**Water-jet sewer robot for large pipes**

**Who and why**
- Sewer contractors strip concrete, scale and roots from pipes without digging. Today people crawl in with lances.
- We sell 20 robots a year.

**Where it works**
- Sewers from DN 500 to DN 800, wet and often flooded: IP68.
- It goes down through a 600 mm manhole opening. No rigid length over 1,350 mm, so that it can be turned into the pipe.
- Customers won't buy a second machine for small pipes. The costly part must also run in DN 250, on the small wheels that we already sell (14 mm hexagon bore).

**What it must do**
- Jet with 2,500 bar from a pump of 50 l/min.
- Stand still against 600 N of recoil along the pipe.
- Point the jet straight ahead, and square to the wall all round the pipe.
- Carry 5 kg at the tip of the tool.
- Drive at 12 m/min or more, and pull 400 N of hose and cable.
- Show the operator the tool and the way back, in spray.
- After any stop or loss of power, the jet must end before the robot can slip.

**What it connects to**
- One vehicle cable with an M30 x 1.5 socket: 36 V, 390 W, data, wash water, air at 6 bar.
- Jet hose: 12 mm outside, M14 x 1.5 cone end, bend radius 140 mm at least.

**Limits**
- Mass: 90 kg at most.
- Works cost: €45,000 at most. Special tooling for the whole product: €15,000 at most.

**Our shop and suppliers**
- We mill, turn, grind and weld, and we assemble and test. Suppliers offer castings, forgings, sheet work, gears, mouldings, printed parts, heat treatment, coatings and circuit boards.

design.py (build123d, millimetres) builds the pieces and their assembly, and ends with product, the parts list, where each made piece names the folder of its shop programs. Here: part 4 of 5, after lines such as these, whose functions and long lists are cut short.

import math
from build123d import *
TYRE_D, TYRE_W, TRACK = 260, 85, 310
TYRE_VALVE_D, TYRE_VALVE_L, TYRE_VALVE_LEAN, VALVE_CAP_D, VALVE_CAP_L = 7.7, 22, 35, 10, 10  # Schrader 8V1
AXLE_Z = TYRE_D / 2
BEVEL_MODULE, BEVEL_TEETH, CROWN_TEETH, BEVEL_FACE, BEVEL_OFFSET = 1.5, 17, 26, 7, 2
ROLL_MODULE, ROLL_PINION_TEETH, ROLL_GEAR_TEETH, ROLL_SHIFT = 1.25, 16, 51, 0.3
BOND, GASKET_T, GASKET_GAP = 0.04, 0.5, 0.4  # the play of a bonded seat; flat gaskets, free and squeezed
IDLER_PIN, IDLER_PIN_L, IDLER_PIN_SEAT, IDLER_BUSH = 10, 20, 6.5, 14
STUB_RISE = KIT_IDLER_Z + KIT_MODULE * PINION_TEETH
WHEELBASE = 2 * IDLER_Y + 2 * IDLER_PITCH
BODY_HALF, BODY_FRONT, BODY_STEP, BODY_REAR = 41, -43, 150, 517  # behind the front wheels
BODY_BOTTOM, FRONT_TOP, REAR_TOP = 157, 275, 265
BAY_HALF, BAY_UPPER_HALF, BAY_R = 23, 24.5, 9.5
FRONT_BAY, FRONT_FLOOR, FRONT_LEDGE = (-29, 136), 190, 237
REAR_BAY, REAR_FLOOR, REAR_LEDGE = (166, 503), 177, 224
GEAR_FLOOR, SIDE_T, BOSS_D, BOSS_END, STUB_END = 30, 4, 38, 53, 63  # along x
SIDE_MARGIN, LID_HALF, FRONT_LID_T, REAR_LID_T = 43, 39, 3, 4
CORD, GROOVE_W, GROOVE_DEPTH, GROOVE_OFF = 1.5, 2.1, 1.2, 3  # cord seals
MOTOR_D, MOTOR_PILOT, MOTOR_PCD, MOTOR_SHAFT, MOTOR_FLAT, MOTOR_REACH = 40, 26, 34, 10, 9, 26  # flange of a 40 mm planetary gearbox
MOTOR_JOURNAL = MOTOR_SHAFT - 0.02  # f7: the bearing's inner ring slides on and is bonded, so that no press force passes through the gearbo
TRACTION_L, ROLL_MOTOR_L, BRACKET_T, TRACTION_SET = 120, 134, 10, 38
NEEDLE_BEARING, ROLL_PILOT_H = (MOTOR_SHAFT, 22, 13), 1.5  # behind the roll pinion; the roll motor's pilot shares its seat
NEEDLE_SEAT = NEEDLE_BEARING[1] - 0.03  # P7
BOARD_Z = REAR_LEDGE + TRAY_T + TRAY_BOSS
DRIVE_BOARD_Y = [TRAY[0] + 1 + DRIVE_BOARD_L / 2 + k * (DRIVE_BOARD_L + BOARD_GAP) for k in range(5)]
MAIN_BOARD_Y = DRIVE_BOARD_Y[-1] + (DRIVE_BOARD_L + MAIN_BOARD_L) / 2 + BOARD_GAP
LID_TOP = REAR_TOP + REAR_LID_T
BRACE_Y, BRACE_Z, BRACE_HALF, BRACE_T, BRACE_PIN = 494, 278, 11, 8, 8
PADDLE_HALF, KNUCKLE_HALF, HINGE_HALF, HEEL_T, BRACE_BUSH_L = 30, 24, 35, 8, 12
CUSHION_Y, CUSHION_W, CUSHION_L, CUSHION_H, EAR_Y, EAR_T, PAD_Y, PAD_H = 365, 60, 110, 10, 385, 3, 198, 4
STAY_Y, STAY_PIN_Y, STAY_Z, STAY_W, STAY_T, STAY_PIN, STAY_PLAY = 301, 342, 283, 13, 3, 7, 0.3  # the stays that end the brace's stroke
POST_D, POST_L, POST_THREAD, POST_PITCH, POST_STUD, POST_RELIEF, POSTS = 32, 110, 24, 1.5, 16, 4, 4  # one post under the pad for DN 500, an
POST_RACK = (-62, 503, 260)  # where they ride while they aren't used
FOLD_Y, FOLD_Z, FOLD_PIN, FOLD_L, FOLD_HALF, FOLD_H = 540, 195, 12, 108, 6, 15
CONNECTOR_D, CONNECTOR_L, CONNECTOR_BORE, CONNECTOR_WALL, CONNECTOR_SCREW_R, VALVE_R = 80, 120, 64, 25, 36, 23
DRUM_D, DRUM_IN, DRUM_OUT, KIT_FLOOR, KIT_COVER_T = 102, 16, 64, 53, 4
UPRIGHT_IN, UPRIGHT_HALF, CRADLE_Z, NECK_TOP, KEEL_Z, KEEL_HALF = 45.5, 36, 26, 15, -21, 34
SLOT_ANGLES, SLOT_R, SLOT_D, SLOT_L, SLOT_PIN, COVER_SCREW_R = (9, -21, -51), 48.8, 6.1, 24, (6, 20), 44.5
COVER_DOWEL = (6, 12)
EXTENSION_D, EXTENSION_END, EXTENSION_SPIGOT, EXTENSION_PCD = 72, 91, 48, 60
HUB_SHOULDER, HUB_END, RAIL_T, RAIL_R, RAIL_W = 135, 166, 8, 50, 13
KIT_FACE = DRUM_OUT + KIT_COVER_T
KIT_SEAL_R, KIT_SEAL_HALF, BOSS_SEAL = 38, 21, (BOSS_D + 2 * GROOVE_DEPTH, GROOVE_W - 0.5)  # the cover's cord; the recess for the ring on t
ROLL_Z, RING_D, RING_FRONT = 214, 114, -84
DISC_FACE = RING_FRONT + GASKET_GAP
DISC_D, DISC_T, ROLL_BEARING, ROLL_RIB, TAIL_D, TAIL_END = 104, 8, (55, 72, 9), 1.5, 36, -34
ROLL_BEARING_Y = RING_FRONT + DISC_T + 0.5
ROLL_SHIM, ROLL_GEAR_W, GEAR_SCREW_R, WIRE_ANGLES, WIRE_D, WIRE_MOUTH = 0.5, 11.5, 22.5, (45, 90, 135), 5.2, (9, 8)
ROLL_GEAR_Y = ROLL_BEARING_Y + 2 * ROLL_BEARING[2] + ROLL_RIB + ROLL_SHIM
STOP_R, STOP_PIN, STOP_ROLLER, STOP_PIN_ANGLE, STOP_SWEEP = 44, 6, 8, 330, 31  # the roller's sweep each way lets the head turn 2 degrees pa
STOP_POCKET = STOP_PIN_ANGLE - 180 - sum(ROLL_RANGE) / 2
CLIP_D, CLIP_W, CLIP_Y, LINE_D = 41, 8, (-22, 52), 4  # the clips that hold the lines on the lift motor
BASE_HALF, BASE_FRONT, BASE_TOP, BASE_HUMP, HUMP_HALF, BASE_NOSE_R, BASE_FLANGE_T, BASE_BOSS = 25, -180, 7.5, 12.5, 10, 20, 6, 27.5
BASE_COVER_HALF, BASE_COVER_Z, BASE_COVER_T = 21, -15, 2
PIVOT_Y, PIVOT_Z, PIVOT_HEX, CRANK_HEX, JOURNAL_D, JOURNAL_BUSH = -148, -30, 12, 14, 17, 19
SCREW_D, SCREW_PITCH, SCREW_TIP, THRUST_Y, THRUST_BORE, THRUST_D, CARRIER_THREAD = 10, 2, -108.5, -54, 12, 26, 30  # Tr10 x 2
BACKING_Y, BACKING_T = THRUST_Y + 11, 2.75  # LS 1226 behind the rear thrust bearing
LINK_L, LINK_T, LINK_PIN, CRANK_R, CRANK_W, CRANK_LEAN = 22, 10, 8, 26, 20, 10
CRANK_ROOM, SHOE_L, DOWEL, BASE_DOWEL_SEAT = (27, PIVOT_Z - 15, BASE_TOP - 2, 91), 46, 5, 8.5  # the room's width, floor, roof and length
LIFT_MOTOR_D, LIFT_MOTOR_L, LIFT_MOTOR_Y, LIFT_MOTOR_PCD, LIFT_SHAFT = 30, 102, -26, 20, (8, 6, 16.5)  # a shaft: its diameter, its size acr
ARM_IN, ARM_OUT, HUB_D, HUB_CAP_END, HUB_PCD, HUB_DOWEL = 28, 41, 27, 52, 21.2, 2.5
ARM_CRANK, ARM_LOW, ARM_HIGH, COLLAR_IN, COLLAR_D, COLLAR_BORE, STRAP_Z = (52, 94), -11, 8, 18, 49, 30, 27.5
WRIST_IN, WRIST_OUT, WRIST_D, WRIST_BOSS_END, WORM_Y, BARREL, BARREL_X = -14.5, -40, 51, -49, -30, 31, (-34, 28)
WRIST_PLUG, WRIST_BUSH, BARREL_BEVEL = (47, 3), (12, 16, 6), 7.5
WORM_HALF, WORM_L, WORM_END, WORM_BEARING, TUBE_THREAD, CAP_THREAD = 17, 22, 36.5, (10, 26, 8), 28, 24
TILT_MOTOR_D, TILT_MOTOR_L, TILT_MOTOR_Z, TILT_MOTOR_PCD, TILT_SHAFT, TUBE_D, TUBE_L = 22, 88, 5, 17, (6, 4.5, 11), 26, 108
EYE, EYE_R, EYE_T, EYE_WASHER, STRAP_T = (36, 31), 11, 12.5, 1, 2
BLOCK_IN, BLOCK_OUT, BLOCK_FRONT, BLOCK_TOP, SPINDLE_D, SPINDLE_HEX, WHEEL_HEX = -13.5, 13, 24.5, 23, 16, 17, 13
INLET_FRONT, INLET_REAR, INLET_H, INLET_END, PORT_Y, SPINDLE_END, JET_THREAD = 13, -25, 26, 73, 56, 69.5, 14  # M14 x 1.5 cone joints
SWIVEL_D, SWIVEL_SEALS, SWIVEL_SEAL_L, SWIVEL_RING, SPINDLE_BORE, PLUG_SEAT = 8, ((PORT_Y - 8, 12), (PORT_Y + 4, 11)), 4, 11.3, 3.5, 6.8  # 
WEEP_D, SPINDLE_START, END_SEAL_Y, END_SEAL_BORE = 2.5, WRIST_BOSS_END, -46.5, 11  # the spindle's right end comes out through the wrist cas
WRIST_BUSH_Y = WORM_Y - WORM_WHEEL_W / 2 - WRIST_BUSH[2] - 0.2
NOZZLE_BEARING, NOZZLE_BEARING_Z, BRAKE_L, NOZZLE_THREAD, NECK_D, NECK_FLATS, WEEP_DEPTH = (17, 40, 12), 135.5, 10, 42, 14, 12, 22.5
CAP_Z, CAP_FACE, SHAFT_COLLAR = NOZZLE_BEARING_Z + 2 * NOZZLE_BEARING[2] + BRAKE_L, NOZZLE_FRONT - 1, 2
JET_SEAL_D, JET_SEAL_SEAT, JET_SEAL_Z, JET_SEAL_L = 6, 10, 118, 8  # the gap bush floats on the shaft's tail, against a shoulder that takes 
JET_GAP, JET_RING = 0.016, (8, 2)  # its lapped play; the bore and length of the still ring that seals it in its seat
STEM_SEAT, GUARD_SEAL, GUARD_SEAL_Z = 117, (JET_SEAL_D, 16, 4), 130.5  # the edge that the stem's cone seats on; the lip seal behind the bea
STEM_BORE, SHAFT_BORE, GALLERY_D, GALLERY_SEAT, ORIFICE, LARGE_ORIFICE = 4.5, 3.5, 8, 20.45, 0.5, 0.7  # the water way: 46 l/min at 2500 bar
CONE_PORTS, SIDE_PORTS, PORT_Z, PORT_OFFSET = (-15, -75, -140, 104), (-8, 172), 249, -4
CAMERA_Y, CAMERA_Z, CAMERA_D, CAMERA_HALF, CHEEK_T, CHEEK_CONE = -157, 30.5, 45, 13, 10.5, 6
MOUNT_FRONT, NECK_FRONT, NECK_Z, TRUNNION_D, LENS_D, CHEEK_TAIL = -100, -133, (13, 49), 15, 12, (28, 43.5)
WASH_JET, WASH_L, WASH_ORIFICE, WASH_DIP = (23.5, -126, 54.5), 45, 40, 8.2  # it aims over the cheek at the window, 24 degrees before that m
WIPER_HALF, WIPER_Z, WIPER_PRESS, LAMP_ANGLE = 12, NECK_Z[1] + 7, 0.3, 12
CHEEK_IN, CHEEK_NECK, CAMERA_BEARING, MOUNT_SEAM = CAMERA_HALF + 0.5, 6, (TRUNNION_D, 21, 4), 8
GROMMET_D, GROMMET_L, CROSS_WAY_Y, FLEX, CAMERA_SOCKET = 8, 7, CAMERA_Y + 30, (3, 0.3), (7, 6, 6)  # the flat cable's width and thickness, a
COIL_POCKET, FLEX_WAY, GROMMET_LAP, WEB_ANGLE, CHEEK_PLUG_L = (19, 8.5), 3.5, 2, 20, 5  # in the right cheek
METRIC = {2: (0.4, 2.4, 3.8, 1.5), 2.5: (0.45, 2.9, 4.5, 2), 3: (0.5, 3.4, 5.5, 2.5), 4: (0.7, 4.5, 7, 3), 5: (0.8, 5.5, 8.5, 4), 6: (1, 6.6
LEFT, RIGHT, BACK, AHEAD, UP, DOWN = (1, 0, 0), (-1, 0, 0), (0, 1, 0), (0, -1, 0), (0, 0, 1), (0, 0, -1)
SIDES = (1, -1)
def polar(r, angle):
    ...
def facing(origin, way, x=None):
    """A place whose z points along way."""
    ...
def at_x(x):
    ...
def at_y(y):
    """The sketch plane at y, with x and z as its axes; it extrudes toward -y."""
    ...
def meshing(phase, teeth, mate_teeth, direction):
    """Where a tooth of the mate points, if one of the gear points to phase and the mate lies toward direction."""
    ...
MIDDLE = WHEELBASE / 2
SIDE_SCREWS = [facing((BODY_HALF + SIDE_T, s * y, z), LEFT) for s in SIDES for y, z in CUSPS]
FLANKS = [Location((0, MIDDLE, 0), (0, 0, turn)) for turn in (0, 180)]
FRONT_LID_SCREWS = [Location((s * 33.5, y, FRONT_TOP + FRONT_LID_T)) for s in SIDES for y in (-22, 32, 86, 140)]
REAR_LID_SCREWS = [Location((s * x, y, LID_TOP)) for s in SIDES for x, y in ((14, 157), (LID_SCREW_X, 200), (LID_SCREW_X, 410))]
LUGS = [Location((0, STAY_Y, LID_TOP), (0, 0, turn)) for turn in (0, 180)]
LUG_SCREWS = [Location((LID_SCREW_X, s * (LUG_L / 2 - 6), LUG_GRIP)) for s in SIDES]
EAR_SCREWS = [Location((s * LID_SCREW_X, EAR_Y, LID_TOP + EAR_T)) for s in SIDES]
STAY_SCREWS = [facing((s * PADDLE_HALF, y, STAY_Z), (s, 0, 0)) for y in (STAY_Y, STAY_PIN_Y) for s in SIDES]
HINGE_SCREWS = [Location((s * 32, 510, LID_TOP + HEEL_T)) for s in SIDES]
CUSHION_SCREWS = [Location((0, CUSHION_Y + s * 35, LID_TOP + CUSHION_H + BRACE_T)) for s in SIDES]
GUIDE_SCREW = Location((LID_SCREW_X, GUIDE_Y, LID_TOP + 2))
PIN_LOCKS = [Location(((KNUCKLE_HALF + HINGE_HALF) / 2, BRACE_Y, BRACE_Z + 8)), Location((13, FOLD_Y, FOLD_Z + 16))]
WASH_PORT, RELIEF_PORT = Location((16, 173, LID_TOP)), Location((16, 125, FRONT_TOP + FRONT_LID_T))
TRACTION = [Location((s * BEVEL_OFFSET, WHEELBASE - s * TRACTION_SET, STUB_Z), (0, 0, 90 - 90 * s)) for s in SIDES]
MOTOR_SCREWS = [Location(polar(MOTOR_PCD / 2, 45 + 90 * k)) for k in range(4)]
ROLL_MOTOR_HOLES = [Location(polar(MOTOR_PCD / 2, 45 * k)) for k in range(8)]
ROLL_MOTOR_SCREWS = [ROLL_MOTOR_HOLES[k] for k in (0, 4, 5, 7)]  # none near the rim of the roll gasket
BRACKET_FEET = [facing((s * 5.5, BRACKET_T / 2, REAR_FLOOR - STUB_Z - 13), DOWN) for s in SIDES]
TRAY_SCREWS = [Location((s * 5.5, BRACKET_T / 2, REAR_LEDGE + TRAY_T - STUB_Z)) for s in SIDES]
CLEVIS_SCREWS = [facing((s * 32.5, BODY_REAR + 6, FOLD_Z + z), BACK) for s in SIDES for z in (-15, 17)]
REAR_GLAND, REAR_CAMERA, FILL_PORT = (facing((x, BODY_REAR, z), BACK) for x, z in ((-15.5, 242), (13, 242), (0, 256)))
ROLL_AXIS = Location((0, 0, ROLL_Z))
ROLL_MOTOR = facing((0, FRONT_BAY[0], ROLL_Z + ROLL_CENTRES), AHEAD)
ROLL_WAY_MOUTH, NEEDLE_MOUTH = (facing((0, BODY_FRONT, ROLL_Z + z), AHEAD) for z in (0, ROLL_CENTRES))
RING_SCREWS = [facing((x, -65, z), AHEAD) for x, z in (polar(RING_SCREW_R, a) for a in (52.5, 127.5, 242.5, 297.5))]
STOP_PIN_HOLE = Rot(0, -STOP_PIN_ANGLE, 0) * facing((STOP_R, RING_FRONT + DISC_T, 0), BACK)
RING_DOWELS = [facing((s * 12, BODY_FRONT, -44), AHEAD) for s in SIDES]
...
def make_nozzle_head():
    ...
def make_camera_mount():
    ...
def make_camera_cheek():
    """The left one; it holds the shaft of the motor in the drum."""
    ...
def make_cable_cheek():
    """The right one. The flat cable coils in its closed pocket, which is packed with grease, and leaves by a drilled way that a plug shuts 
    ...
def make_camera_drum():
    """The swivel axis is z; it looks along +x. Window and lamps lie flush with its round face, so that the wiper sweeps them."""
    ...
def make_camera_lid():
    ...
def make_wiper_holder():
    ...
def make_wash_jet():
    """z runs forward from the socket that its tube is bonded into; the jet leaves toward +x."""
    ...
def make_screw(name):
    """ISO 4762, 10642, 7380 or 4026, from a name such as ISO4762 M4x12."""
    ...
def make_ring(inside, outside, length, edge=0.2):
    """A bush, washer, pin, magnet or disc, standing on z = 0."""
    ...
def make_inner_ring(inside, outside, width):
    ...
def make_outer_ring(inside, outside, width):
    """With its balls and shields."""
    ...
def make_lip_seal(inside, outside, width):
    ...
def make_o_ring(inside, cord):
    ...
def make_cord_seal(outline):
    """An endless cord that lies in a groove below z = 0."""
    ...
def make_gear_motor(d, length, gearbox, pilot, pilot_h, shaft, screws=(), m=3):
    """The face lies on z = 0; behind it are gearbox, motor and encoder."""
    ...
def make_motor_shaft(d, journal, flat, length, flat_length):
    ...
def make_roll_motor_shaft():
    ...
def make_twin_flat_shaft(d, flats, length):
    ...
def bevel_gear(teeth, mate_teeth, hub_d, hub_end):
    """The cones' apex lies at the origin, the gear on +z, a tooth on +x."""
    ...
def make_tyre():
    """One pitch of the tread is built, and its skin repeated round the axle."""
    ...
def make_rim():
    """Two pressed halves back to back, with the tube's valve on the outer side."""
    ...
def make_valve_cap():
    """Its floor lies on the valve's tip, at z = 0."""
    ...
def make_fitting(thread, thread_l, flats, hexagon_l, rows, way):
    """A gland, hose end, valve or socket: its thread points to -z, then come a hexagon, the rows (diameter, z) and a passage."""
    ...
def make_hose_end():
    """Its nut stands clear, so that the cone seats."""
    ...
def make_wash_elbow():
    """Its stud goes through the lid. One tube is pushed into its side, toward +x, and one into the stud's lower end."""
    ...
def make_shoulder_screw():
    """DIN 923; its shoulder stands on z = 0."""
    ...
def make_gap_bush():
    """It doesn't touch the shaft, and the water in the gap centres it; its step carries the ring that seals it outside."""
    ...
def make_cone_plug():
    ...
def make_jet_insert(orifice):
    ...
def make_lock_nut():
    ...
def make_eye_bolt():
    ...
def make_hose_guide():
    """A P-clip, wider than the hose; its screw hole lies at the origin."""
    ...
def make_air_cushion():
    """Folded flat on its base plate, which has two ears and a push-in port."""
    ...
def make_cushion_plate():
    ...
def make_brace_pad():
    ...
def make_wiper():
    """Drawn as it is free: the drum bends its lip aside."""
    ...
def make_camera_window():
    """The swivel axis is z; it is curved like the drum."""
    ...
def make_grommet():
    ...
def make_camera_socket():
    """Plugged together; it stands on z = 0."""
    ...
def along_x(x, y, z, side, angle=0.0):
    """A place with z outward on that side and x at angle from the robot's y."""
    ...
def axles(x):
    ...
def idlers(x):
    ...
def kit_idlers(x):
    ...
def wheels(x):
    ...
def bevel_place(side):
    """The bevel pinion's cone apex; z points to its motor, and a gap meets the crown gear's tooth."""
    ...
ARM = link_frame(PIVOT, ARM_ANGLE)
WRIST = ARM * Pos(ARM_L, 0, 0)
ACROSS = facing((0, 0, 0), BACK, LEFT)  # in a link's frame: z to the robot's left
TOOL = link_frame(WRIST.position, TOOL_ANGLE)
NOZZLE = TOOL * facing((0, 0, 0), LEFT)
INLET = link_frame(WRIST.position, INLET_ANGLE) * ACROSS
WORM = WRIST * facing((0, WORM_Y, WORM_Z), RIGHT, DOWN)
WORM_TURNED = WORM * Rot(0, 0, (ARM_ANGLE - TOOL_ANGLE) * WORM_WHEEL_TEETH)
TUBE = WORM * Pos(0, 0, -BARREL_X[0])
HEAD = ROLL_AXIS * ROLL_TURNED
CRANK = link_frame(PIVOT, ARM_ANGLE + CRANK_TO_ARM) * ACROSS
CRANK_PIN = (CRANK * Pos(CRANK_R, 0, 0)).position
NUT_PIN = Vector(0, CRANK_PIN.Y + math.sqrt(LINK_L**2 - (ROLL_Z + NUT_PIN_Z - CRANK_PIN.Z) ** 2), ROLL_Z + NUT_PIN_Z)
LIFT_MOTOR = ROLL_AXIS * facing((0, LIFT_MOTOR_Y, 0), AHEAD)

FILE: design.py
ROLL_PINION = ROLL_MOTOR * Rot(0, 0, meshing(0, ROLL_GEAR_TEETH, ROLL_PINION_TEETH, 90))
CAMERA = ROLL_AXIS * facing((0, CAMERA_Y, CAMERA_Z), LEFT, AHEAD)
WASH = ROLL_AXIS * facing(WASH_JET, AHEAD) * Rot(0, 0, 180 + WASH_DIP)
SWIVEL = TOOL * ACROSS
STOP_ROLLER_PLACE = HEAD * Pos(*polar(STOP_R, -STOP_POCKET - STOP_SWEEP), ROLL_BEARING_Y)  # it lies at the lower end of its pocket
SOCKET_PLACE = ROLL_AXIS * facing((0, RING_FRONT - 9.4, GEAR_SCREW_R + 1), BACK)
CONNECTOR = facing((0, FOLD_Y + FOLD_L, FOLD_Z), BACK)
TRACTION_MOTORS = every(TRACTION, [facing((0, 0, 0), BACK)])
BEVELS = [bevel_place(s) for s in SIDES]
HUBS = every([ARM], HUB_SIDES)
RAILS = [facing((s * KIT_FACE, MIDDLE, AXLE_Z), (s, 0, 0), (0, s, 0)) for s in SIDES]
COVER_SCREWS = [corner * KIT_SCREWS[k] for corner, outer in zip(CORNERS, ((1, 2), (3, 4), (3, 4), (1, 2))) for k in (0, *outer)]
RAIL_SCREWS = sunk([corner * KIT_SCREWS[k] for corner, inner in zip(CORNERS, ((3, 4), (1, 2), (1, 2), (3, 4))) for k in inner], -RAIL_T)
HOSE_END = INLET * facing((INLET_REAR, 0, PORT_Y), RIGHT)
JETS = sunk(every([NOZZLE], jet_ports()), 1.5)
LARGE_JET = JETS.pop(len(CONE_PORTS))
SMALL_GLANDS = [*every([ROLL_AXIS], MOUNT_GLANDS), TUBE * Pos(0, 0, TUBE_L + 3)]
LARGE_GLANDS = [REAR_GLAND, CONNECTOR * CONNECTOR_GLAND]
TUBE_GLANDS = every([CONNECTOR], CONNECTOR_PORTS)
CUSHION = Location((0, CUSHION_Y, LID_TOP))
WASH_ELBOW = WASH_PORT * Rot(0, 0, 35)

# Screws: standard and size, places. All but the roll motor's are stainless, and all are fitted with a locker that also seals their threads; it is not listed under joins
SCREWS = {
    "Side screw": ("ISO10642 M4x10", every(FLANKS, SIDE_SCREWS)),
    "Lid screw": ("ISO10642 M4x10", FRONT_LID_SCREWS + REAR_LID_SCREWS),
    "Hinge screw": ("ISO4762 M6x25", HINGE_SCREWS),
    "Guide screw": ("ISO4762 M5x16", [GUIDE_SCREW]),
    "Brace pin lock": ("ISO4026 M4x4", PIN_LOCKS[:1]),
    "Fold pin lock": ("ISO4026 M5x10", PIN_LOCKS[1:]),
    "Cushion screw": ("ISO10642 M4x12", CUSHION_SCREWS),
    "Ear screw": ("ISO7380 M4x16", EAR_SCREWS),
    "Lug screw": ("ISO4762 M4x16", every(LUGS, LUG_SCREWS)),
    "Traction motor screw": ("ISO4762 M3x12", sunk(every(TRACTION_MOTORS, MOTOR_SCREWS), 4 - BRACKET_T)),
    "Roll motor screw": ("ISO10642 M3x20", every([NEEDLE_MOUTH], ROLL_MOTOR_SCREWS)),
    "Bracket screw": ("ISO4762 M5x20", every(TRACTION, BRACKET_FEET)),
    "Tray screw": ("ISO10642 M3x8", every(TRACTION, TRAY_SCREWS)),
    "Board screw": ("ISO4762 M2.5x6", BOARD_SCREWS),
    "Clevis screw": ("ISO4762 M6x16", CLEVIS_SCREWS),
    "Link screw": ("ISO4762 M6x35", every([CONNECTOR], LINK_SCREWS)),
    "Connector screw": ("ISO4762 M4x16", every([CONNECTOR], CONNECTOR_SCREWS)),
    "Cross screw": ("ISO4762 M6x20", every(CORNERS, [CROSS_SCREW])),
    "Member screw": ("ISO4762 M5x12", every(CORNERS, MEMBER_SCREWS)),
    "Extension screw": ("ISO10642 M4x12", every(CORNERS, EXTENSION_SCREWS)),
    "Kit cover screw": ("ISO10642 M4x12", COVER_SCREWS),
    "Rail screw": ("ISO4762 M4x20", RAIL_SCREWS),
    "Cap screw": ("ISO4762 M6x40", every(CORNERS, CAP_SCREWS)),
    "Lock plate screw": ("ISO10642 M4x16", every(CORNERS, LOCK_SCREWS)),
    "Rim screw": ("ISO4762 M6x16", every(wheels(0), RIM_SCREWS)),
    "Ring screw": ("ISO4762 M6x30", every([ROLL_AXIS], RING_SCREWS)),
    "Gear screw": ("ISO4762 M4x35", every([ROLL_AXIS], GEAR_SCREWS)),
    "Lift motor screw": ("ISO4762 M3x10", every([LIFT_MOTOR], LIFT_MOTOR_SCREWS)),
    "Carrier lock": ("ISO4026 M4x4", every([ROLL_AXIS], CARRIER_LOCKS)),
    "Shoe screw": ("ISO4762 M4x25", [ROLL_AXIS * SHOE_SCREW]),
    "Base screw": ("ISO10642 M6x14", every([ROLL_AXIS], BASE_SCREWS)),
    "Base cover screw": ("ISO10642 M3x8", every([ROLL_AXIS], BASE_COVER_SCREWS)),
    "Grease plug": ("ISO4026 M3x3", [ROLL_AXIS * GREASE_PLUG]),
    "Mount screw": ("ISO10642 M5x22", every([ROLL_AXIS], MOUNT_SCREWS)),
    "Cheek screw": ("ISO4762 M3x10", every(every([ROLL_AXIS], CHEEKS), CHEEK_SCREWS)),
    "Wiper screw": ("ISO4762 M3x12", every([ROLL_AXIS], WIPER_SCREWS)),
    "Hub screw": ("ISO4762 M2x12", every(HUBS, HUB_SCREWS)),
    "Pivot screw": ("ISO7380 M5x10", sunk(HUBS, 2.8 - HUB_CAP_END)),
    "Wrist screw": ("ISO4762 M4x16", every([WRIST], WRIST_SCREWS)),
    "Arm cover screw": ("ISO7380 M4x8", every([ARM], ARM_COVER_SCREWS)),
    "Collar screw": ("ISO4762 M4x16", [WRIST * COLLAR_SCREW]),
    "Strap screw": ("ISO7380 M4x20", [WRIST * STRAP_SCREW]),
    "Eye screw": ("ISO7380 M6x22", [WRIST * facing((EYE[0], WRIST_IN - EYE_T, EYE[1]), AHEAD)]),
    "Tilt motor screw": ("ISO4762 M2.5x10", every([TUBE], TILT_MOTOR_SCREWS)),
    "Gland lock": ("ISO4026 M5x5", [INLET * GLAND_LOCK]),
    "Nozzle cap lock": ("ISO4026 M5x5", [NOZZLE * CAP_LOCK]),
}

# Bearings: name as sold, bore, outside, width, places
BEARINGS = {
    "Axle bearing": ("BEARING 6803", 17, 26, 5, axles(GEAR_FLOOR - 5)),
    "Cover bearing": ("BEARING 6804", 20, 32, 7, axles(BODY_HALF)),
    "Pinion bearing": ("BEARING 6000", 10, 26, 8, sunk(TRACTION_MOTORS, -2)),
    "Needle bearing": ("needle roller bearing NA 4900, 10 x 22 x 13", *NEEDLE_BEARING, sunk([ROLL_MOTOR], -ROLL_PILOT_H - 0.2)),
    "Drum bearing": ("BEARING 6003", 17, 35, 10, wheels(KIT_FLOOR - 10)),
    "Extension bearing": ("BEARING 6004", 20, 42, 12, wheels(DRUM_OUT + 1)),
    "Roll bearing": ("stainless angular contact ball bearing 71811, 55 x 72 x 9", *ROLL_BEARING, sunk([HEAD], -ROLL_BEARING_Y) + sunk([HEAD], ROLL_BEARING[2] + ROLL_SHIM - ROLL_GEAR_Y)),
    "Worm bearing": ("angular contact ball bearing 7000, 10 x 26 x 8", *WORM_BEARING, sunk([WORM], WORM_HALF + WORM_BEARING[2]) + sunk([WORM], -WORM_HALF)),
    "Nozzle bearing": ("stainless angular contact ball bearing 7203, 17 x 40 x 12", *NOZZLE_BEARING, sunk([NOZZLE], -NOZZLE_BEARING_Z) + sunk([NOZZLE], -NOZZLE_BEARING_Z - NOZZLE_BEARING[2] - BRAKE_L)),
    "Camera bearing": ("sealed stainless ball bearing 6702, 15 x 21 x 4", *CAMERA_BEARING, every([ROLL_AXIS], CHEEKS)),
}


def squeezed(y):
    """The place of a flat gasket whose gap lies ahead of y."""
    return at_y(y + (GASKET_T - GASKET_GAP) / 2).location


def placed(places, piece):
    return [place * piece for place in places]


def screws(name):
    return placed(SCREWS[name][1], make_screw(SCREWS[name][0]))


def inner_rings(name):
    return placed(BEARINGS[name][4], make_inner_ring(*BEARINGS[name][1:4]))

def outer_rings(name):
    return placed(BEARINGS[name][4], make_outer_ring(*BEARINGS[name][1:4]))


if __name__ == "__main__":
    flip = Rot(180, 0, 0)
    idler_bush, link_pin = make_ring(IDLER_PIN + 0.04, IDLER_BUSH + 0.04, 10), make_link_pin()
    solenoid_valve, check_valve = make_fitting(8, 6, 12, 5, [(15, 5), (15, 42, 1)], 2), make_fitting(5, 4, 8, 3, [(7, 3), (7, 7, 1)], 1.5)
    assembly = Compound(children=[
        # tractor
        Location() * make_housing(),  # Housing-1
        *placed(FLANKS, make_side_cover()),  # Side cover
        *placed(every(FLANKS, [at_x(BODY_HALF).location]), make_cord_seal(train_outline(GROOVE_OFF))),  # Side seal
        *screws("Side screw"),  # Side screw
        Location() * make_front_lid(),  # Front lid-1
        Location() * make_rear_lid(),  # Rear lid-1
        Location((0, 0, FRONT_TOP)) * make_cord_seal(bay_outline(FRONT_BAY, GROOVE_OFF)),  # Front seal-1
        Location((0, 0, REAR_TOP)) * make_cord_seal(bay_outline(REAR_BAY, GROOVE_OFF)),  # Rear seal-1
        *screws("Lid screw"),  # Lid screw
        *placed(axles(0)[:2], make_front_axle()),  # Front axle
        *placed(axles(0)[2:], make_rear_axle()),  # Rear axle
        *placed(axles(GEAR_FLOOR + 1), make_axle_gear()),  # Axle gear
        *inner_rings("Axle bearing"),  # Axle bearing inner ring
        *outer_rings("Axle bearing"),  # Axle bearing outer ring
        *inner_rings("Cover bearing"),  # Cover bearing inner ring
        *outer_rings("Cover bearing"),  # Cover bearing outer ring
        *placed(axles(BOSS_END - 4), make_lip_seal(20, 28, 4)),  # Axle seal
        *placed(idlers(GEAR_FLOOR + 1), make_idler()),  # Idler
        *placed(idlers(GEAR_FLOOR + 0.5) + kit_idlers(KIT_FLOOR + 0.5), idler_bush),  # Idler bush
        *placed(idlers(BAY_HALF + 0.5) + kit_idlers(UPRIGHT_IN + 0.5), make_idler_pin()),  # Idler pin
        *placed(axles(BEVEL_OFFSET)[2:], bevel_gear(CROWN_TEETH, BEVEL_TEETH, 22, 22.5 - BEVEL_OFFSET)),  # Crown gear
        *placed(BEVELS, bevel_gear(BEVEL_TEETH, CROWN_TEETH, 14.5, TRACTION_SET - BRACKET_T)),  # Bevel pinion
        *placed(TRACTION, make_motor_bracket()),  # Motor bracket
        *placed(TRACTION_MOTORS, make_gear_motor(MOTOR_D, TRACTION_L, 55, MOTOR_PILOT - 0.05, 1.8, MOTOR_SHAFT, MOTOR_SCREWS)),  # Traction motor
        *placed([b * Pos(0, 0, TRACTION_SET) * flip for b in BEVELS], make_motor_shaft(MOTOR_SHAFT, MOTOR_JOURNAL, MOTOR_FLAT, MOTOR_REACH, 16)),  # Traction motor shaft
        *inner_rings("Pinion bearing"),  # Pinion bearing inner ring
        *outer_rings("Pinion bearing"),  # Pinion bearing outer ring
        *screws("Traction motor screw"),  # Traction motor screw
        *screws("Bracket screw"),  # Bracket screw
        Location() * make_board_tray(),  # Board tray-1
        *screws("Tray screw"),  # Tray screw
        *placed([Location((0, y, BOARD_Z)) for y in DRIVE_BOARD_Y], make_drive_board()),  # Drive board
        Location((0, MAIN_BOARD_Y, BOARD_Z)) * make_main_board(),  # Main board-1
        *screws("Board screw"),  # Board screw
        REAR_CAMERA * Pos(0, 0, -10) * make_ring(0, 15.9, 10),  # Reversing camera-1
        *placed(LARGE_GLANDS, make_fitting(12, 7, 15, 4, [(14.5, 4), (14.5, 17, 2.5)], 7)),  # Large gland
        *placed(TUBE_GLANDS, make_fitting(8, 4, 11, 3.5, [(10.5, 3.5), (10.5, 12, 1.5)], 4)),  # Tube gland
        FILL_PORT * check_valve,  # Fill valve-1
        RELIEF_PORT * make_fitting(8, FRONT_LID_T, 10, 2.5, [(9, 2.5), (9, 7, 1)], 4),  # Relief valve-1
        WASH_ELBOW * make_wash_elbow(),  # Wash elbow-1
        GUIDE_SCREW * Pos(0, 0, -2) * make_hose_guide(),  # Hose guide-1
        *screws("Guide screw"),  # Guide screw
        HOSE_END * make_hose_end(),  # Hose end-1
        # bracing arm
        Location() * make_brace_hinge(),  # Brace hinge-1
        *screws("Hinge screw"),  # Hinge screw
        along_x(-HINGE_HALF, BRACE_Y, BRACE_Z, 1) * make_ring(0, BRACE_PIN, 2 * HINGE_HALF, 0.6),  # Brace pin-1
        *screws("Brace pin lock"),  # Brace pin lock
        Location((0, BRACE_Y, BRACE_Z)) * make_brace_arm(),  # Brace arm-1
        *placed([along_x(KNUCKLE_HALF - BRACE_BUSH_L, BRACE_Y, BRACE_Z, s) for s in SIDES], make_ring(BRACE_PIN + 0.06, BRACE_PIN + 2.06, BRACE_BUSH_L)),  # Brace bush
        CUSHION * make_air_cushion(),  # Air cushion-1
        CUSHION * make_cushion_plate(),  # Cushion plate-1
        *screws("Cushion screw"),  # Cushion screw
        *screws("Ear screw"),  # Ear screw
        *placed(LUGS, make_stay_lug()),  # Stay lug
        *screws("Lug screw"),  # Lug screw
        *placed([along_x(PADDLE_HALF + 0.2, STAY_Y, STAY_Z, s) for s in SIDES], make_brace_stay()),  # Brace stay
        *placed(STAY_SCREWS, make_shoulder_screw()),  # Stay screw
        Location((0, PAD_Y, LID_TOP + CUSHION_H + BRACE_T)) * make_brace_pad(),  # Brace pad-1
        *placed([facing(POST_RACK, AHEAD) * Pos(0, 0, k * POST_L) for k in range(POSTS)], make_brace_post()),  # Brace post
        # folding joint and connector
        Location() * make_fold_clevis(),  # Fold clevis-1
        *screws("Clevis screw"),  # Clevis screw
        along_x(-20, FOLD_Y, FOLD_Z, 1) * make_ring(0, FOLD_PIN, 40, 0.8),  # Fold pin-1
        *screws("Fold pin lock"),  # Fold pin lock
        Location((0, FOLD_Y, FOLD_Z)) * make_fold_link(),  # Fold link-1
        along_x(-FOLD_HALF, FOLD_Y, FOLD_Z, 1) * make_ring(FOLD_PIN + 0.06, FOLD_PIN + 2.06, 2 * FOLD_HALF),  # Fold bush-1
        CONNECTOR * make_connector_housing(),  # Connector housing-1
        *screws("Link screw"),  # Link screw
        CONNECTOR * make_connector_cap(),  # Connector cap-1
        CONNECTOR * Pos(0, 0, CONNECTOR_L - 6) * make_o_ring(CONNECTOR_BORE - 4.5, 2.5),  # Connector seal-1
        *screws("Connector screw"),  # Connector screw
        CONNECTOR * Pos(0, 0, CONNECTOR_L + 8) * make_fitting(30, 16, 36, 6, [(34, 6), (34, 26, 1), (26, 26), (26, 12)], 8),  # Cable socket-1
        *placed(every([CONNECTOR], VALVES[:2]), solenoid_valve),  # Solenoid valve
        CONNECTOR * VALVES[2] * solenoid_valve,  # Shut-off valve-1
        CONNECTOR * VENT_PORT * check_valve,  # Vent valve-1
        CONNECTOR * EYE_BOLT * make_eye_bolt(),  # Lifting eye-1
        # lift kit
        *placed(CORNERS, make_kit_housing()),  # Kit housing
        *placed([along_x(-IDLER_PIN_L / 2, y, AXLE_Z, 1) for y in (0, WHEELBASE)], make_ring(0, IDLER_PIN, IDLER_PIN_L, 0.6)),  # Kit dowel
        *screws("Cross screw"),  # Cross screw
        Location((0, MIDDLE, AXLE_Z)) * make_central_member(),  # Central member-1
        *screws("Member screw"),  # Member screw
        *placed(sunk(every(CORNERS, SLOTS[:4]), SLOT_PIN[1] + 0.2), make_ring(0, *SLOT_PIN, 0.6)),  # Slot pin
        *placed(sunk(every(CORNERS, COVER_DOWELS), COVER_DOWEL[1] - KIT_COVER_T), make_ring(0, *COVER_DOWEL, 0.6)),  # Cover dowel
        *placed(CORNERS, make_kit_cover()),  # Kit cover
        *placed(every(CORNERS, [facing((DRUM_OUT, 0, 0), RIGHT, AHEAD)]), make_cord_seal(kit_seal_outline())),  # Kit seal
        *screws("Kit cover screw"),  # Kit cover screw
        *placed(RAILS, make_side_rail()),  # Side rail
        *screws("Rail screw"),  # Rail screw
        *placed(CORNERS, make_kit_cap()),  # Kit cap
        *placed(every(CORNERS, [Location((0, 0, STUB_RISE + GASKET_GAP / 2), (turn, 0, 0)) * Pos(0, 0, -GASKET_T / 2) for turn in (0, 180)]), make_cap_gasket()),  # Cap gasket
        *placed(axles(UPRIGHT_IN + BOSS_SEAL[1] - CORD / 2), make_o_ring(BOSS_D - 0.5, CORD)),  # Boss seal
        *screws("Cap screw"),  # Cap screw
        *placed(CORNERS, make_lock_plate()),  # Lock plate
        *screws("Lock plate screw"),  # Lock plate screw
        *placed(axles(0), make_lock_plug()),  # Lock plug
        *placed(axles(DRUM_OUT + 2), make_o_ring(13.4, CORD)),  # Plug seal
        *placed(every(CORNERS, [KIT_AXIS]), make_extension()),  # Extension
        *screws("Extension screw"),  # Extension screw
        *placed(axles(KIT_FLOOR + 1), make_stub_pinion()),  # Stub pinion
        *placed(kit_idlers(KIT_FLOOR + 1), make_kit_idler()),  # Kit idler
        *placed(wheels(KIT_FLOOR + 1), make_wheel_gear()),  # Wheel gear
        *placed(wheels(0), make_wheel_shaft()),  # Wheel shaft
        *inner_rings("Drum bearing"),  # Drum bearing inner ring
        *outer_rings("Drum bearing"),  # Drum bearing outer ring
        *inner_rings("Extension bearing"),  # Extension bearing inner ring
        *outer_rings("Extension bearing"),  # Extension bearing outer ring
        *placed(wheels(EXTENSION_END - 13) + wheels(EXTENSION_END - 6.8), make_lip_seal(20, 35, 6)),  # Wheel seal
        *placed(wheels(0), make_hub()),  # Hub
        *placed(wheels(HUB_END + 0.8), make_hub_lock()),  # Hub lock
        *placed(wheels(HUB_END - 0.1), make_ring(7, 27, 1)),  # Hub washer
        *placed(wheels(TRACK / 2), make_rim()),  # Rim
        *placed(every(wheels(TRACK / 2), [TYRE_VALVE * Pos(0, 0, TYRE_VALVE_L)]), make_valve_cap()),  # Valve cap
        *placed([along_x(TRACK / 2, y, AXLE_Z, s, -90) for y in (0, WHEELBASE) for s in SIDES], make_tyre()),  # Tyre
        *screws("Rim screw"),  # Rim screw
        # roll
        ROLL_MOTOR * make_gear_motor(MOTOR_D, ROLL_MOTOR_L, 64, NEEDLE_SEAT - 0.04, ROLL_PILOT_H, MOTOR_SHAFT, ROLL_MOTOR_HOLES),  # Roll motor-1
        ROLL_PINION * make_roll_motor_shaft(),  # Roll motor shaft-1
        *inner_rings("Needle bearing"),  # Needle bearing inner ring
        *outer_rings("Needle bearing"),  # Needle bearing outer ring
        *screws("Roll motor screw"),  # Roll motor screw
        ROLL_PINION * Pos(0, 0, MOTOR_REACH - ROLL_GEAR_W + 0.5) * make_roll_pinion(),  # Roll pinion-1
        ROLL_AXIS * squeezed(BODY_FRONT) * make_roll_gasket(),  # Roll gasket-1
        *placed(sunk(every([ROLL_AXIS], RING_DOWELS), 8), make_ring(0, 6, 16, 0.6)),  # Ring dowel
        HEAD * make_roll_housing(),  # Roll housing-1
        *screws("Ring screw"),  # Ring screw
        *inner_rings("Roll bearing"),  # Roll bearing inner ring
        *outer_rings("Roll bearing"),  # Roll bearing outer ring
        HEAD * make_roll_head(),  # Roll head-1
        HEAD * Pos(0, 0, RING_FRONT + 4.1) * make_o_ring(DISC_D - 4, 2.5),  # Roll seal-1
        HEAD * make_roll_gear(),  # Roll gear-1
        HEAD * Pos(0, 0, ROLL_GEAR_Y - ROLL_SHIM) * make_ring(ROLL_BEARING[0] + 0.1, 60, ROLL_SHIM, 0.05),  # Roll shim-1
        ROLL_AXIS * STOP_PIN_HOLE * Pos(0, 0, -5.5) * make_ring(0, STOP_PIN, 10, 0.4),  # Stop pin-1
        STOP_ROLLER_PLACE * make_ring(0, STOP_ROLLER, STOP_ROLLER, 0.3),  # Stop roller-1
        *screws("Gear screw"),  # Gear screw
        *placed(sunk(every([ROLL_AXIS], GEAR_DOWELS), 8), make_ring(0, DOWEL, 16, 0.5)),  # Gear dowel
        *placed(sunk(every([ROLL_AXIS], WIRE_WAYS), 40), make_ring(4.2, WIRE_D - 0.1, 40 - WIRE_MOUTH[1], 0.1)),  # Wire liner
        ROLL_AXIS * squeezed(DISC_FACE) * make_head_gasket(),  # Head gasket-1
        # lift
        LIFT_MOTOR * make_motor_carrier(),  # Motor carrier-1
        LIFT_MOTOR * make_gear_motor(LIFT_MOTOR_D, LIFT_MOTOR_L, 44, 13.95, 2, LIFT_SHAFT[0], LIFT_MOTOR_SCREWS),  # Lift motor-1
        LIFT_MOTOR * make_twin_flat_shaft(*LIFT_SHAFT),  # Lift motor shaft-1
        *screws("Lift motor screw"),  # Lift motor screw
        *screws("Carrier lock"),  # Carrier lock
        *placed([HEAD * Pos(0, 0, y) for y in CLIP_Y], make_cable_clip()),  # Cable clip
        HEAD * make_lift_screw(),  # Lift screw-1
        *placed([HEAD * Pos(0, 0, THRUST_Y + z) for z in (0, 7)], make_ring(THRUST_BORE + 0.1, THRUST_D, 4)),  # Thrust bearing
        HEAD * Pos(0, 0, BACKING_Y) * make_ring(THRUST_BORE + 0.2, THRUST_D, BACKING_T),  # Backing washer-1
        HEAD * Pos(0, 0, NUT_PIN.Y) * make_lift_nut(),  # Lift nut-1
        ROLL_AXIS * make_nut_shoe(),  # Nut shoe-1
        *screws("Shoe screw"),  # Shoe screw
        facing(CRANK_PIN, LEFT, NUT_PIN - CRANK_PIN) * make_lift_link(),  # Lift link-1
        *placed([facing(pin, LEFT) * Pos(0, 0, -LINK_T / 2) for pin in (CRANK_PIN, NUT_PIN)], make_ring(LINK_PIN + 0.03, LINK_PIN + 2.04, LINK_T)),  # Link bush
        facing(NUT_PIN, LEFT) * link_pin,  # Nut pin-1
        facing(CRANK_PIN, LEFT) * link_pin,  # Crank pin-1
        CRANK * Rot(180, 0, 0) * make_crank(),  # Crank-1
        ROLL_AXIS * make_arm_base(),  # Arm base-1
        *screws("Base screw"),  # Base screw
        *placed(sunk(every([ROLL_AXIS], BASE_DOWELS), 8), make_ring(0, DOWEL, 16, 0.5)),  # Base dowel
        ROLL_AXIS * make_base_cover(),  # Base cover-1
        ROLL_AXIS * squeezed(BASE_FRONT + BASE_COVER_T + GASKET_GAP) * make_cover_gasket(),  # Cover gasket-1
        *screws("Base cover screw"),  # Base cover screw
        *screws("Grease plug"),  # Grease plug
        *placed(sunk(HUBS, -BASE_BOSS + 14.2), make_ring(JOURNAL_D + 0.04, JOURNAL_BUSH + 0.06, 12)),  # Pivot bush
        *placed(sunk(HUBS, -BASE_BOSS + 1.3), make_o_ring(JOURNAL_D - 0.3, 1.5)),  # Pivot seal
        # arm
        HUBS[0] * make_pivot_shaft(),  # Pivot shaft-1
        *placed(HUBS, make_pivot_hub()),  # Pivot hub
        *screws("Hub screw"),  # Hub screw
        *placed(sunk(every(HUBS, HUB_DOWELS), 14), make_ring(0, HUB_DOWEL, 14)),  # Hub dowel
        *placed(sunk(HUBS, 4 - HUB_CAP_END), make_ring(5.3, 15, 1.2, 0.1)),  # Pivot washer
        *screws("Pivot screw"),  # Pivot screw
        ARM * make_left_arm(),  # Left arm-1
        ARM * make_right_arm(),  # Right arm-1
        ARM * facing((0, -ARM_IN, 0), BACK, LEFT) * make_arm_cover(),  # Arm cover-1
        *screws("Arm cover screw"),  # Arm cover screw
        WRIST * make_wrist_case(),  # Wrist case-1
        *screws("Wrist screw"),  # Wrist screw
        *placed(sunk(every([WRIST], WRIST_DOWELS), 10), make_ring(0, DOWEL, 20, 0.5)),  # Wrist dowel
        WRIST * ACROSS * make_wrist_plug(),  # Wrist plug-1
        WRIST * ACROSS * Pos(0, 0, WRIST_BUSH_Y) * make_ring(WRIST_BUSH[0] + 0.04, WRIST_BUSH[1] + 0.04, WRIST_BUSH[2]),  # Wrist bush-1
        WORM_TURNED * make_worm(),  # Worm-1
        *inner_rings("Worm bearing"),  # Worm bearing inner ring
        *outer_rings("Worm bearing"),  # Worm bearing outer ring
        TUBE * make_motor_tube(),  # Motor tube-1

        TUBE * Pos(0, 0, TILT_MOTOR_Z) * flip * make_gear_motor(TILT_MOTOR_D, TILT_MOTOR_L, 40, 11.95, 2, TILT_SHAFT[0], TILT_MOTOR_SCREWS, 2.5),  # Tilt motor-1
        WORM_TURNED * Pos(0, 0, TILT_MOTOR_Z - BARREL_X[0]) * flip * make_twin_flat_shaft(*TILT_SHAFT),  # Tilt motor shaft-1
        *screws("Tilt motor screw"),  # Tilt motor screw
        TUBE * Pos(0, 0, TUBE_L) * make_tube_cap(),  # Tube cap-1
        TUBE * Pos(0, 0, TUBE_L - 11) * make_o_ring(20, CORD),  # Tube seal-1
        *placed(SMALL_GLANDS, make_fitting(10, 6, 12, 4, [(11.5, 4), (11.5, 13, 2)], 4)),  # Small gland
        WRIST * make_strap(),  # Strap-1
        *screws("Strap screw"),  # Strap screw
        *screws("Eye screw"),  # Eye screw
        WRIST * facing((EYE[0], WRIST_IN, EYE[1]), AHEAD) * make_ring(6.4, 2 * EYE_R, EYE_WASHER),  # Eye washer-1
        WRIST * facing((EYE[0], WRIST_IN + STRAP_T, EYE[1]), BACK) * make_lock_nut(),  # Eye nut-1
        *screws("Collar screw"),  # Collar screw
        INLET * make_inlet_block(),  # Inlet block-1
        INLET * Pos(0, 0, COLLAR_IN) * make_ring(SPINDLE_D + 0.02, SPINDLE_D + 2.06, 12),  # Inlet bush-1
        INLET * make_swivel_gland(),  # Swivel gland-1
        *screws("Gland lock"),  # Gland lock
        INLET * Pos(0, 0, SWIVEL_SEALS[0][0]) * make_ring(SWIVEL_D, SWIVEL_SEALS[0][1] + 0.08, SWIVEL_SEAL_L),  # Swivel seal-1
        INLET * Pos(0, 0, SWIVEL_SEALS[1][0]) * make_ring(SWIVEL_D, SWIVEL_SEALS[1][1] + 0.08, SWIVEL_SEAL_L),  # Outer swivel seal-1
        # tool
        SWIVEL * make_spindle(),  # Spindle-1
        *placed(every([SWIVEL], SPINDLE_PLUGS), make_cone_plug()),  # Spindle plug
        SWIVEL * Pos(0, 0, END_SEAL_Y) * make_o_ring(8.5, CORD),  # End seal-1
        SWIVEL * Pos(0, 0, WRIST_IN - 3.5) * make_o_ring(13.4, 1.5),  # Wrist seal-1
        SWIVEL * Pos(0, 0, WORM_Y) * make_worm_wheel(),  # Worm wheel-1
        SWIVEL * make_tool_block(),  # Tool block-1
        NOZZLE * make_stem(),  # Stem-1
        NOZZLE * make_nozzle_body(),  # Nozzle body-1
        NOZZLE * Pos(0, 0, JET_SEAL_Z) * make_gap_bush(),  # Gap bush-1
        NOZZLE * Pos(0, 0, JET_SEAL_Z) * make_ring(JET_RING[0] - 0.08, JET_SEAL_SEAT + 0.08, JET_RING[1]),  # Jet seal-1
        NOZZLE * Pos(0, 0, GUARD_SEAL_Z) * make_lip_seal(*GUARD_SEAL),  # Guard seal-1
        *inner_rings("Nozzle bearing"),  # Nozzle bearing inner ring
        *outer_rings("Nozzle bearing"),  # Nozzle bearing outer ring
        NOZZLE * Pos(0, 0, NOZZLE_BEARING_Z + NOZZLE_BEARING[2]) * make_brake_sleeve(),  # Brake sleeve-1
        NOZZLE * Pos(0, 0, NOZZLE_BEARING_Z + NOZZLE_BEARING[2]) * make_ring(17.1, 32, BRAKE_L - SHAFT_COLLAR, 0.4),  # Brake magnet-1
        NOZZLE * make_nozzle_cap(),  # Nozzle cap-1
        *screws("Nozzle cap lock"),  # Nozzle cap lock
        NOZZLE * Pos(0, 0, CAP_FACE - 4) * make_lip_seal(NECK_D, 22, 4),  # Neck seal-1
        NOZZLE * make_nozzle_shaft(),  # Nozzle shaft-1
        NOZZLE * make_nozzle_head(),  # Nozzle head-1
        *placed(JETS, make_jet_insert(ORIFICE)),  # Jet insert
        LARGE_JET * make_jet_insert(LARGE_ORIFICE),  # Large jet insert-1
        # camera
        ROLL_AXIS * make_camera_mount(),  # Camera mount-1
        *screws("Mount screw"),  # Mount screw
        ROLL_AXIS * CHEEKS[0] * make_camera_cheek(),  # Camera cheek-1
        ROLL_AXIS * CHEEKS[1] * make_cable_cheek(),  # Cable cheek-1
        ROLL_AXIS * CHEEKS[1] * FLEX_WAY_MOUTH * Pos(0, 0, -CHEEK_PLUG_L) * make_ring(0, FLEX_WAY + 0.7, CHEEK_PLUG_L, 0.5),  # Cheek plug-1
        *screws("Cheek screw"),  # Cheek screw
        *inner_rings("Camera bearing"),  # Camera bearing inner ring
        *outer_rings("Camera bearing"),  # Camera bearing outer ring
        CAMERA * make_camera_drum(),  # Camera drum-1
        CAMERA * make_camera_lid(),  # Camera lid-1
        *placed([CAMERA * Pos(0, 0, -CHEEK_IN - 4), ROLL_AXIS * facing((-CHEEK_IN - GROMMET_LAP, CROSS_WAY_Y, CAMERA_Z), LEFT)], make_grommet()),  # Cable grommet
        SOCKET_PLACE * make_camera_socket(),  # Camera socket-1
        CAMERA * Pos(0, 0, CHEEK_IN + 3) * make_gear_motor(11.95, 24, 9, 5, 0.8, 3),  # Camera motor-1
        ROLL_AXIS * CHEEKS[0] * Pos(0, 0, 3) * make_motor_shaft(3, 3.006, 2.5, CHEEK_T - 3, 5),  # Camera motor shaft-1
        CAMERA * facing((7.5, 0, 0), LEFT) * make_ring(0, LENS_D - 0.1, 11.5),  # Camera module-1
        CAMERA * make_camera_window(),  # Camera window-1
        *placed(sunk(every([CAMERA], LAMPS), 2), make_ring(0, 4.9, 2)),  # Camera lamp
        ROLL_AXIS * make_wiper_holder(),  # Wiper holder-1
        *screws("Wiper screw"),  # Wiper screw
        ROLL_AXIS * Pos(0, CAMERA_Y, WIPER_Z) * make_wiper(),  # Wiper-1
        WASH * make_wash_jet(),  # Wash jet-1
    ])

    # ------------------------------------------------------------ pieces
    STAINLESS, ALUMINIUM, GEAR_STEEL, SHAFT_STEEL, BRONZE = "stainless steel 304", "aluminium 6061-T6", "case-hardening steel 16MnCr5", "alloy steel 42CrMo4", "phosphor bronze"
    JET_STEEL = "stainless steel 420"
    BLACK, GREY = "#2b2b2e anodised aluminium", "#4a4b52 anodised aluminium"
    made = [
        ("brass C360", "#55565b nickel", ["Housing"]),
        (STAINLESS, "stainless steel", ["Side cover", "Front lid", "Rear lid", "Front axle", "Rear axle", "Brace hinge", "Stay lug", "Fold clevis", "Fold link", "Connector housing", "Connector cap", "Wheel shaft", "Hub lock",
                                        "Side rail", "Roll housing", "Roll head", "Left arm", "Right arm", "Arm cover", "Wrist case", "Motor tube", "Tube cap", "Tool block", "Wash jet"]),
        (STAINLESS, "black paint", ["Strap"]),
        (JET_STEEL, "stainless steel", ["Spindle", "Inlet block", "Nozzle shaft", "Pivot shaft", "Pivot hub", "Brace arm", "Idler pin", "Nut pin", "Crank pin"]),
        (JET_STEEL, "chrome", ["Stem", "Nozzle body", "Nozzle cap", "Nozzle head"]),
        (GEAR_STEEL, "blackened steel", ["Axle gear", "Idler", "Wheel gear", "Kit idler", "Stub pinion", "Roll pinion", "Roll gear", "Worm"]),
        (SHAFT_STEEL, "blackened steel", ["Lift screw", "Lift link", "Nut shoe", "Crank"]),
        ("mild steel S235", "zinc steel", ["Central member"]),
        ("free-cutting steel 11SMnPb30", "zinc steel", ["Hub"]),
        (ALUMINIUM, BLACK, ["Kit housing", "Kit cap", "Kit cover", "Lock plate"]),
        (ALUMINIUM, GREY, ["Camera cheek", "Cable cheek", "Camera drum", "Camera lid"]),
        (ALUMINIUM, "aluminium", ["Motor bracket", "Board tray", "Extension", "Motor carrier", "Arm base", "Base cover", "Camera mount", "Wiper holder"]),
        ("aluminium 7075-T6", "aluminium", ["Brace post"]),
        (BRONZE, "bronze", ["Lift nut", "Wrist plug", "Swivel gland", "Brace stay"]),
        ("copper", "copper", ["Brake sleeve"]),
        ("acetal (POM)", "white plastic", ["Lock plug"]),
        ("PA12", "white plastic", ["Cable clip"]),
        ("rubber FKM", "black rubber", ["Roll gasket", "Head gasket", "Cover gasket", "Cap gasket"]),
        ("FR4", "green", ["Drive board", "Main board"]),
    ]
    pieces = {name: {"folder": name.lower().replace(" ", "_"), "material": material, "finish": finish} for material, finish, names in made for name in names}
    pieces["Nut pin"]["folder"] = pieces["Crank pin"]["folder"] = "link_pin"

    def thread(male, d, pitch, start, end):
        return {"male": male, "d": d, "pitch": pitch, "from": start if isinstance(start, tuple) else (0, 0, start), "to": end if isinstance(end, tuple) else (0, 0, end)}

    def face_threads(places, m):
        return [thread(False, m, METRIC[m][0], (p.position.X, p.position.Y, 0), (p.position.X, p.position.Y, -7)) for p in places]

    def buy(name, sold_as, material, finish, grams, *threads):
        pieces[name] = {"bought": sold_as, "material": material, "finish": finish, "grams": grams, **({"threads": list(threads)} if threads else {})}

    for name, (size, _) in SCREWS.items():
        pieces[name] = {"bought": size, "finish": "stainless steel"}
    pieces["Roll motor screw"]["finish"] = "blackened steel"  # class 10.9, tightened to 1.4 N m; they lie dry behind the roll gasket
    for name, head, m, length, grams in (("Bracket screw", "socket cap", 5, 20, 4.2), ("Link screw", "socket cap", 6, 35, 9.7), ("Cross screw", "socket cap", 6, 20, 6.5), ("Base screw", "countersunk", 6, 14, 3.6),
                                         ("Mount screw", "countersunk", 5, 22, 3.5)):
        buy(name, f"sealing screw M{m} x {length}, {head} head with an FKM ring under it, A2", STAINLESS, "stainless steel", grams, thread(True, m, METRIC[m][0], -0.7 * m, -length))
    for name, (sold_as, inside, outside, width, _) in BEARINGS.items():
        grams = 0.0044 * (outside**2 - inside**2) * width
        for ring, share in ((" inner ring", 0.3), (" outer ring", 0.7)):
            pieces[name + ring] = {"bought": sold_as} if sold_as.startswith("BEARING") else {"bought": sold_as, "material": JET_STEEL, "finish": "stainless steel", "grams": round(grams * share, 1)}
    for name, size in {"Kit dowel": "ISO2338 10x20", "Slot pin": "ISO2338 6x20", "Ring dowel": "ISO2338 6x16", "Brace pin": "ISO2338 8x70", "Fold pin": "ISO2338 12x40", "Eye nut": "ISO7040 M6"}.items():
        pieces[name] = {"bought": size, "finish": "blackened steel" if name == "Eye nut" else "stainless steel"}
    for name, d, length in (("Cover dowel", *COVER_DOWEL), ("Stop pin", STOP_PIN, 10), ("Gear dowel", DOWEL, 16), ("Base dowel", DOWEL, 16), ("Wrist dowel", DOWEL, 20), ("Hub dowel", HUB_DOWEL, 14)):
        buy(name, f"hardened dowel pin {d} m6 x {length}, martensitic stainless, ISO 8734", JET_STEEL, "stainless steel", round(0.0061 * d**2 * length, 1))
    for name, sold_as, grams, shaft_grams, threads in (
        ("Traction motor", "brushless planetary gear motor 40 mm, 36 V 90 W, 66:1, 56 rpm, 11 N m, spring-applied brake, Hall sensors", 900, 20, face_threads(MOTOR_SCREWS, 3)),
        ("Roll motor", "brushless planetary gear motor 40 mm, 36 V 50 W, 312:1, 11.2 rpm, 20 N m, brake, multi-turn absolute encoder, shaft with a hexagon", 950, 20, face_threads(ROLL_MOTOR_HOLES, 3)),
        ("Lift motor", "brushless planetary gear motor 30 mm, 36 V 90 W, 128:1, 60 rpm, 10 N m, multi-turn absolute encoder, shaft with two flats", 420, 7, face_threads(LIFT_MOTOR_SCREWS, 3)),
        ("Tilt motor", "brushless planetary gear motor 22 mm, 36 V 60 W, 196:1, 50 rpm, 6.5 N m, multi-turn absolute encoder, shaft with two flats", 210, 4, face_threads(TILT_MOTOR_SCREWS, 2.5)),
        ("Camera motor", "planetary gear motor 12 mm, 5 V 1 W, 1024:1, 10 rpm, 0.3 N m, absolute encoder on the output, shaft sealed to IP68", 14, 1, []),
    ):
        buy(name, sold_as, "steel", "grey zinc steel", grams, *threads)
        buy(name + " shaft", sold_as, SHAFT_STEEL, "steel", shaft_grams)
    buy("Tyre", "pneumatic wheel 260 x 85, diamond tread, inner tube, two-part plated steel rim, 33 carbide studs in the outer shoulder", "rubber", "#262626 rubber", 1130)
    buy("Valve cap", "pneumatic wheel 260 x 85, diamond tread, inner tube, two-part plated steel rim, 33 carbide studs in the outer shoulder", "PP", "black plastic", 0.5, thread(False, TYRE_VALVE_D, 0.794, (0, 0, 2 - VALVE_CAP_L), (0, 0, 0)))
    buy("Rim", "pneumatic wheel 260 x 85, diamond tread, inner tube, two-part plated steel rim, 33 carbide studs in the outer shoulder", "steel DC01", "#b9cfdd zinc steel", 330,
        thread(True, TYRE_VALVE_D, 0.794, *(tuple((TYRE_VALVE * Pos(0, 0, TYRE_VALVE_L - back)).position) for back in (0, VALVE_CAP_L))))
    buy("Crown gear", "bevel gear module 1.5, 26 teeth, hardened, 14 mm hexagon bore", GEAR_STEEL, "steel", 45)
    buy("Bevel pinion", "bevel gear module 1.5, 17 teeth, hardened, 10 mm bore with flat", GEAR_STEEL, "steel", 25)
    buy("Worm wheel", "throated worm wheel module 1.25, 32 teeth, one right-hand start, gear bronze, 13 mm hexagon bore", BRONZE, "bronze", 145)
    buy("Thrust bearing", "stainless needle thrust bearing AXK 1226 with two washers, 12 x 26 x 4", JET_STEEL, "stainless steel", 10)
    buy("Backing washer", "hardened and ground bearing washer LS 1226, 12 x 26 x 2.75", "bearing steel 100Cr6", "steel", 9)
    buy("Stop roller", "hardened cylindrical roller 8 x 8, DIN 5402", "bearing steel 100Cr6", "steel", 3)
    buy("Roll shim", "precision shim ring 55 x 60, chosen from 0.3 to 0.9 thick for 0.02 of preload", "spring steel", "steel", 1.7)
    buy("Link bush", "wrapped steel-backed PTFE bush 8 x 10 x 10, ISO 3547, 140 MPa", "steel DC01", "steel", 2)
    buy("Idler bush", "sintered bronze bush 10 x 14 x 10", "sintered bronze", "bronze", 5)
    buy("Wrist bush", "sintered bronze bush 12 x 16 x 6", "sintered bronze", "bronze", 4)
    for name, size, grams in (("Pivot bush", "17 x 19 x 12", 1), ("Inlet bush", "16 x 18 x 12", 1), ("Fold bush", "12 x 14 x 12", 0.7), ("Brace bush", "8 x 10 x 12", 0.5)):
        buy(name, f"polymer plain bush {size}", "acetal (POM)", "grey plastic", grams)
    for name, sold_as, grams in (("Side seal", "endless O-ring cord 1.5, FKM", 3.5), ("Front seal", "endless O-ring cord 1.5, FKM", 1.4), ("Rear seal", "endless O-ring cord 1.5, FKM", 2.5), ("Roll seal", "O-ring 100 x 2.5, FKM, PTFE-coated", 3),
                                 ("Connector seal", "O-ring 59.5 x 2.5, FKM", 2), ("Pivot seal", "O-ring 16.7 x 1.5, FKM", 0.2), ("Wrist seal", "O-ring 13.4 x 1.5, FKM", 0.2),
                                 ("End seal", "O-ring 8.5 x 1.5, FKM", 0.1), ("Tube seal", "O-ring 20 x 1.5, FKM", 0.2), ("Kit seal", "endless O-ring cord 1.5, FKM", 1.1), ("Boss seal", "O-ring 37.5 x 1.5, FKM", 0.4), ("Plug seal", "O-ring 13.4 x 1.5, FKM", 0.2),
                                 ("Guard seal", "rotary shaft seal 6 x 16 x 4, FKM", 1.5), ("Axle seal", "rotary shaft seal 20 x 28 x 4, FKM", 3), ("Wheel seal", "rotary shaft seal 20 x 35 x 6, FKM", 7)):
        buy(name, sold_as, "rubber FKM", "black rubber", grams)
    buy("Neck seal", "rotary shaft seal 14 x 22 x 4, NBR", "rubber NBR", "#17507c rubber", 2)
    for name, size in (("Swivel seal", "8 x 12 x 4"), ("Outer swivel seal", "8 x 11 x 4")):
        buy(name, f"pressure-energised rotary seal cartridge {size}, polyethylene with a carbide back-up ring, 2500 bar", "HDPE", "white plastic", 1)
    buy("Gap bush", "floating gap seal bush 6 x 10 x 8, tungsten carbide, lapped, 2500 bar", "tungsten carbide", "steel", 5)
    buy("Jet seal", "static seal ring 8 x 10 x 2, polyethylene, 2500 bar", "HDPE", "white plastic", 0.1)
    buy("Brake magnet", "ring magnet 32 x 17 x 8, NdFeB, eight poles", "NdFeB", "nickel", 35)
    for name, orifice in (("Jet insert", ORIFICE), ("Large jet insert", LARGE_ORIFICE)):
        buy(name, f"sapphire jet insert M8 x 1 with its sealing ring, orifice {orifice}, 2500 bar", STAINLESS, "stainless steel", 2.5, thread(True, 8, 1, 0, -8))
    buy("Spindle plug", "cone plug M5 x 0.5, hardened stainless, 2500 bar", JET_STEEL, "stainless steel", 0.7, thread(True, 5, 0.5, 0, -4.7))
    buy("Hose end", "swaged hose end with cone and gland nut M14 x 1.5, 2500 bar", STAINLESS, "stainless steel", 130, thread(True, JET_THREAD, 1.5, 1, -8))
    buy("Hose guide", "P-clip 17 mm, band 12 wide, stainless, M5", STAINLESS, "stainless steel", 9)
    buy("Large gland", "cable gland M12 x 1.5, IP68, stainless", STAINLESS, "stainless steel", 16, thread(True, 12, 1.5, 0, -7))
    buy("Small gland", "cable gland M10 x 1.5, IP68, stainless", STAINLESS, "stainless steel", 10, thread(True, 10, 1.5, 0, -6))
    buy("Tube gland", "gland M8 x 1 for 4 mm tube, IP68, stainless", STAINLESS, "stainless steel", 6, thread(True, 8, 1, 0, -4))
    buy("Fill valve", "gas filling valve M5 with cap, stainless", STAINLESS, "stainless steel", 3, thread(True, 5, 0.8, 0, -4))
    buy("Vent valve", "non-return exhaust valve M5 with a 1 mm throttle, stainless", STAINLESS, "stainless steel", 3, thread(True, 5, 0.8, 0, -4))
    buy("Relief valve", "relief valve M8 x 1 with its sealing ring, 4 mm bore, opens at 0.7 bar, stainless", STAINLESS, "stainless steel", 4, thread(True, 8, 1, 0, -FRONT_LID_T))
    buy("Wash elbow", "swivelling bulkhead elbow M8 x 1 with its sealing ring, push-in for 4 mm tube at both ends, 10 bar, stainless", STAINLESS, "stainless steel", 8, thread(True, 8, 1, 0, -REAR_LID_T))
    buy("Stay screw", "shoulder screw DIN 923 M5, shoulder 7 x 3.4, stainless A2", STAINLESS, "stainless steel", 4, thread(True, 5, 0.8, 0, -7))
    buy("Cheek plug", "sealing plug for a 3.5 mm hole, FKM", "rubber FKM", "black rubber", 0.1)
    buy("Cable grommet", "slit sealing grommet for a 3 mm flat cable in an 8 mm hole, FKM", "rubber FKM", "black rubber", 0.7)
    buy("Camera socket", "keyed nine-way micro plug and socket, round cable to flat cable", "PA6", "black plastic", 0.4)
    buy("Eye washer", "polyamide washer 6.4 x 22 x 1", "PA6", "#e9dfbf plastic", 0.4)
    buy("Wire liner", "polyamide cable bush 4.2 x 5.1 x 32", "PA6", "white plastic", 0.3)
    buy("Hub washer", "rubber washer 7 x 27 x 1, EPDM", "rubber EPDM", "black rubber", 0.6)
    buy("Solenoid valve", "3/2 solenoid valve with M8 x 1 mounting stud and three ports for 4 mm tube, non-return inlets, 36 V 2 W, 8 bar", "brass", "black plastic", 40, thread(True, 8, 1, 0, -6))
    buy("Shut-off valve", "2/2 solenoid valve, shut at rest, with M8 x 1 mounting stud and two ports for 4 mm tube, 36 V 2 W, 8 bar", "brass", "black plastic", 40, thread(True, 8, 1, 0, -6))
    buy("Cable socket", "hybrid socket M30 x 1.5, IP68: 36 V 15 A, data, air and water", STAINLESS, "stainless steel", 190, thread(True, 30, 1.5, 0, -16))
    buy("Lifting eye", "eye bolt DIN 580 M10, 230 kg, stainless A2", STAINLESS, "stainless steel", 110, thread(True, 10, 1.5, 0, -17))
    cushion = "flat air bellows actuator 60 x 110, three folds, on a base plate with a push-in port for 4 mm tube, 6 bar, 2.8 kN, 70 mm stroke, tilts 25 degrees"
    buy("Air cushion", cushion, "rubber", "black rubber", 90)
    buy("Cushion plate", cushion, "aluminium", "aluminium", 55, *[thread(False, 4, 0.7, (0, p.position.Y - CUSHION_Y, CUSHION_H), (0, p.position.Y - CUSHION_Y, CUSHION_H - 4)) for p in CUSHION_SCREWS])
    buy("Brace pad", "rubber-faced pressure pad 32 x 4 with M24 x 1.5 stud", "rubber", "grey rubber", 55, thread(True, POST_THREAD, POST_PITCH, 0, -12))
    buy("Pivot washer", "sealing washer 5.3 x 15 x 1.2, stainless with a bonded EPDM face and lip", STAINLESS, "stainless steel", 1.4)
    buy("Reversing camera", "sealed camera module 16 mm with lamp, 5 V 1 W", "glass", "black plastic", 6)
    buy("Camera module", "camera module 12 mm, quarter-inch CMOS, 68 degrees, 5 V 1 W", "glass", "black plastic", 3)
    buy("Camera window", "curved sapphire window 12 x 2, radius 22.5", "glass", "clear", 0.9)
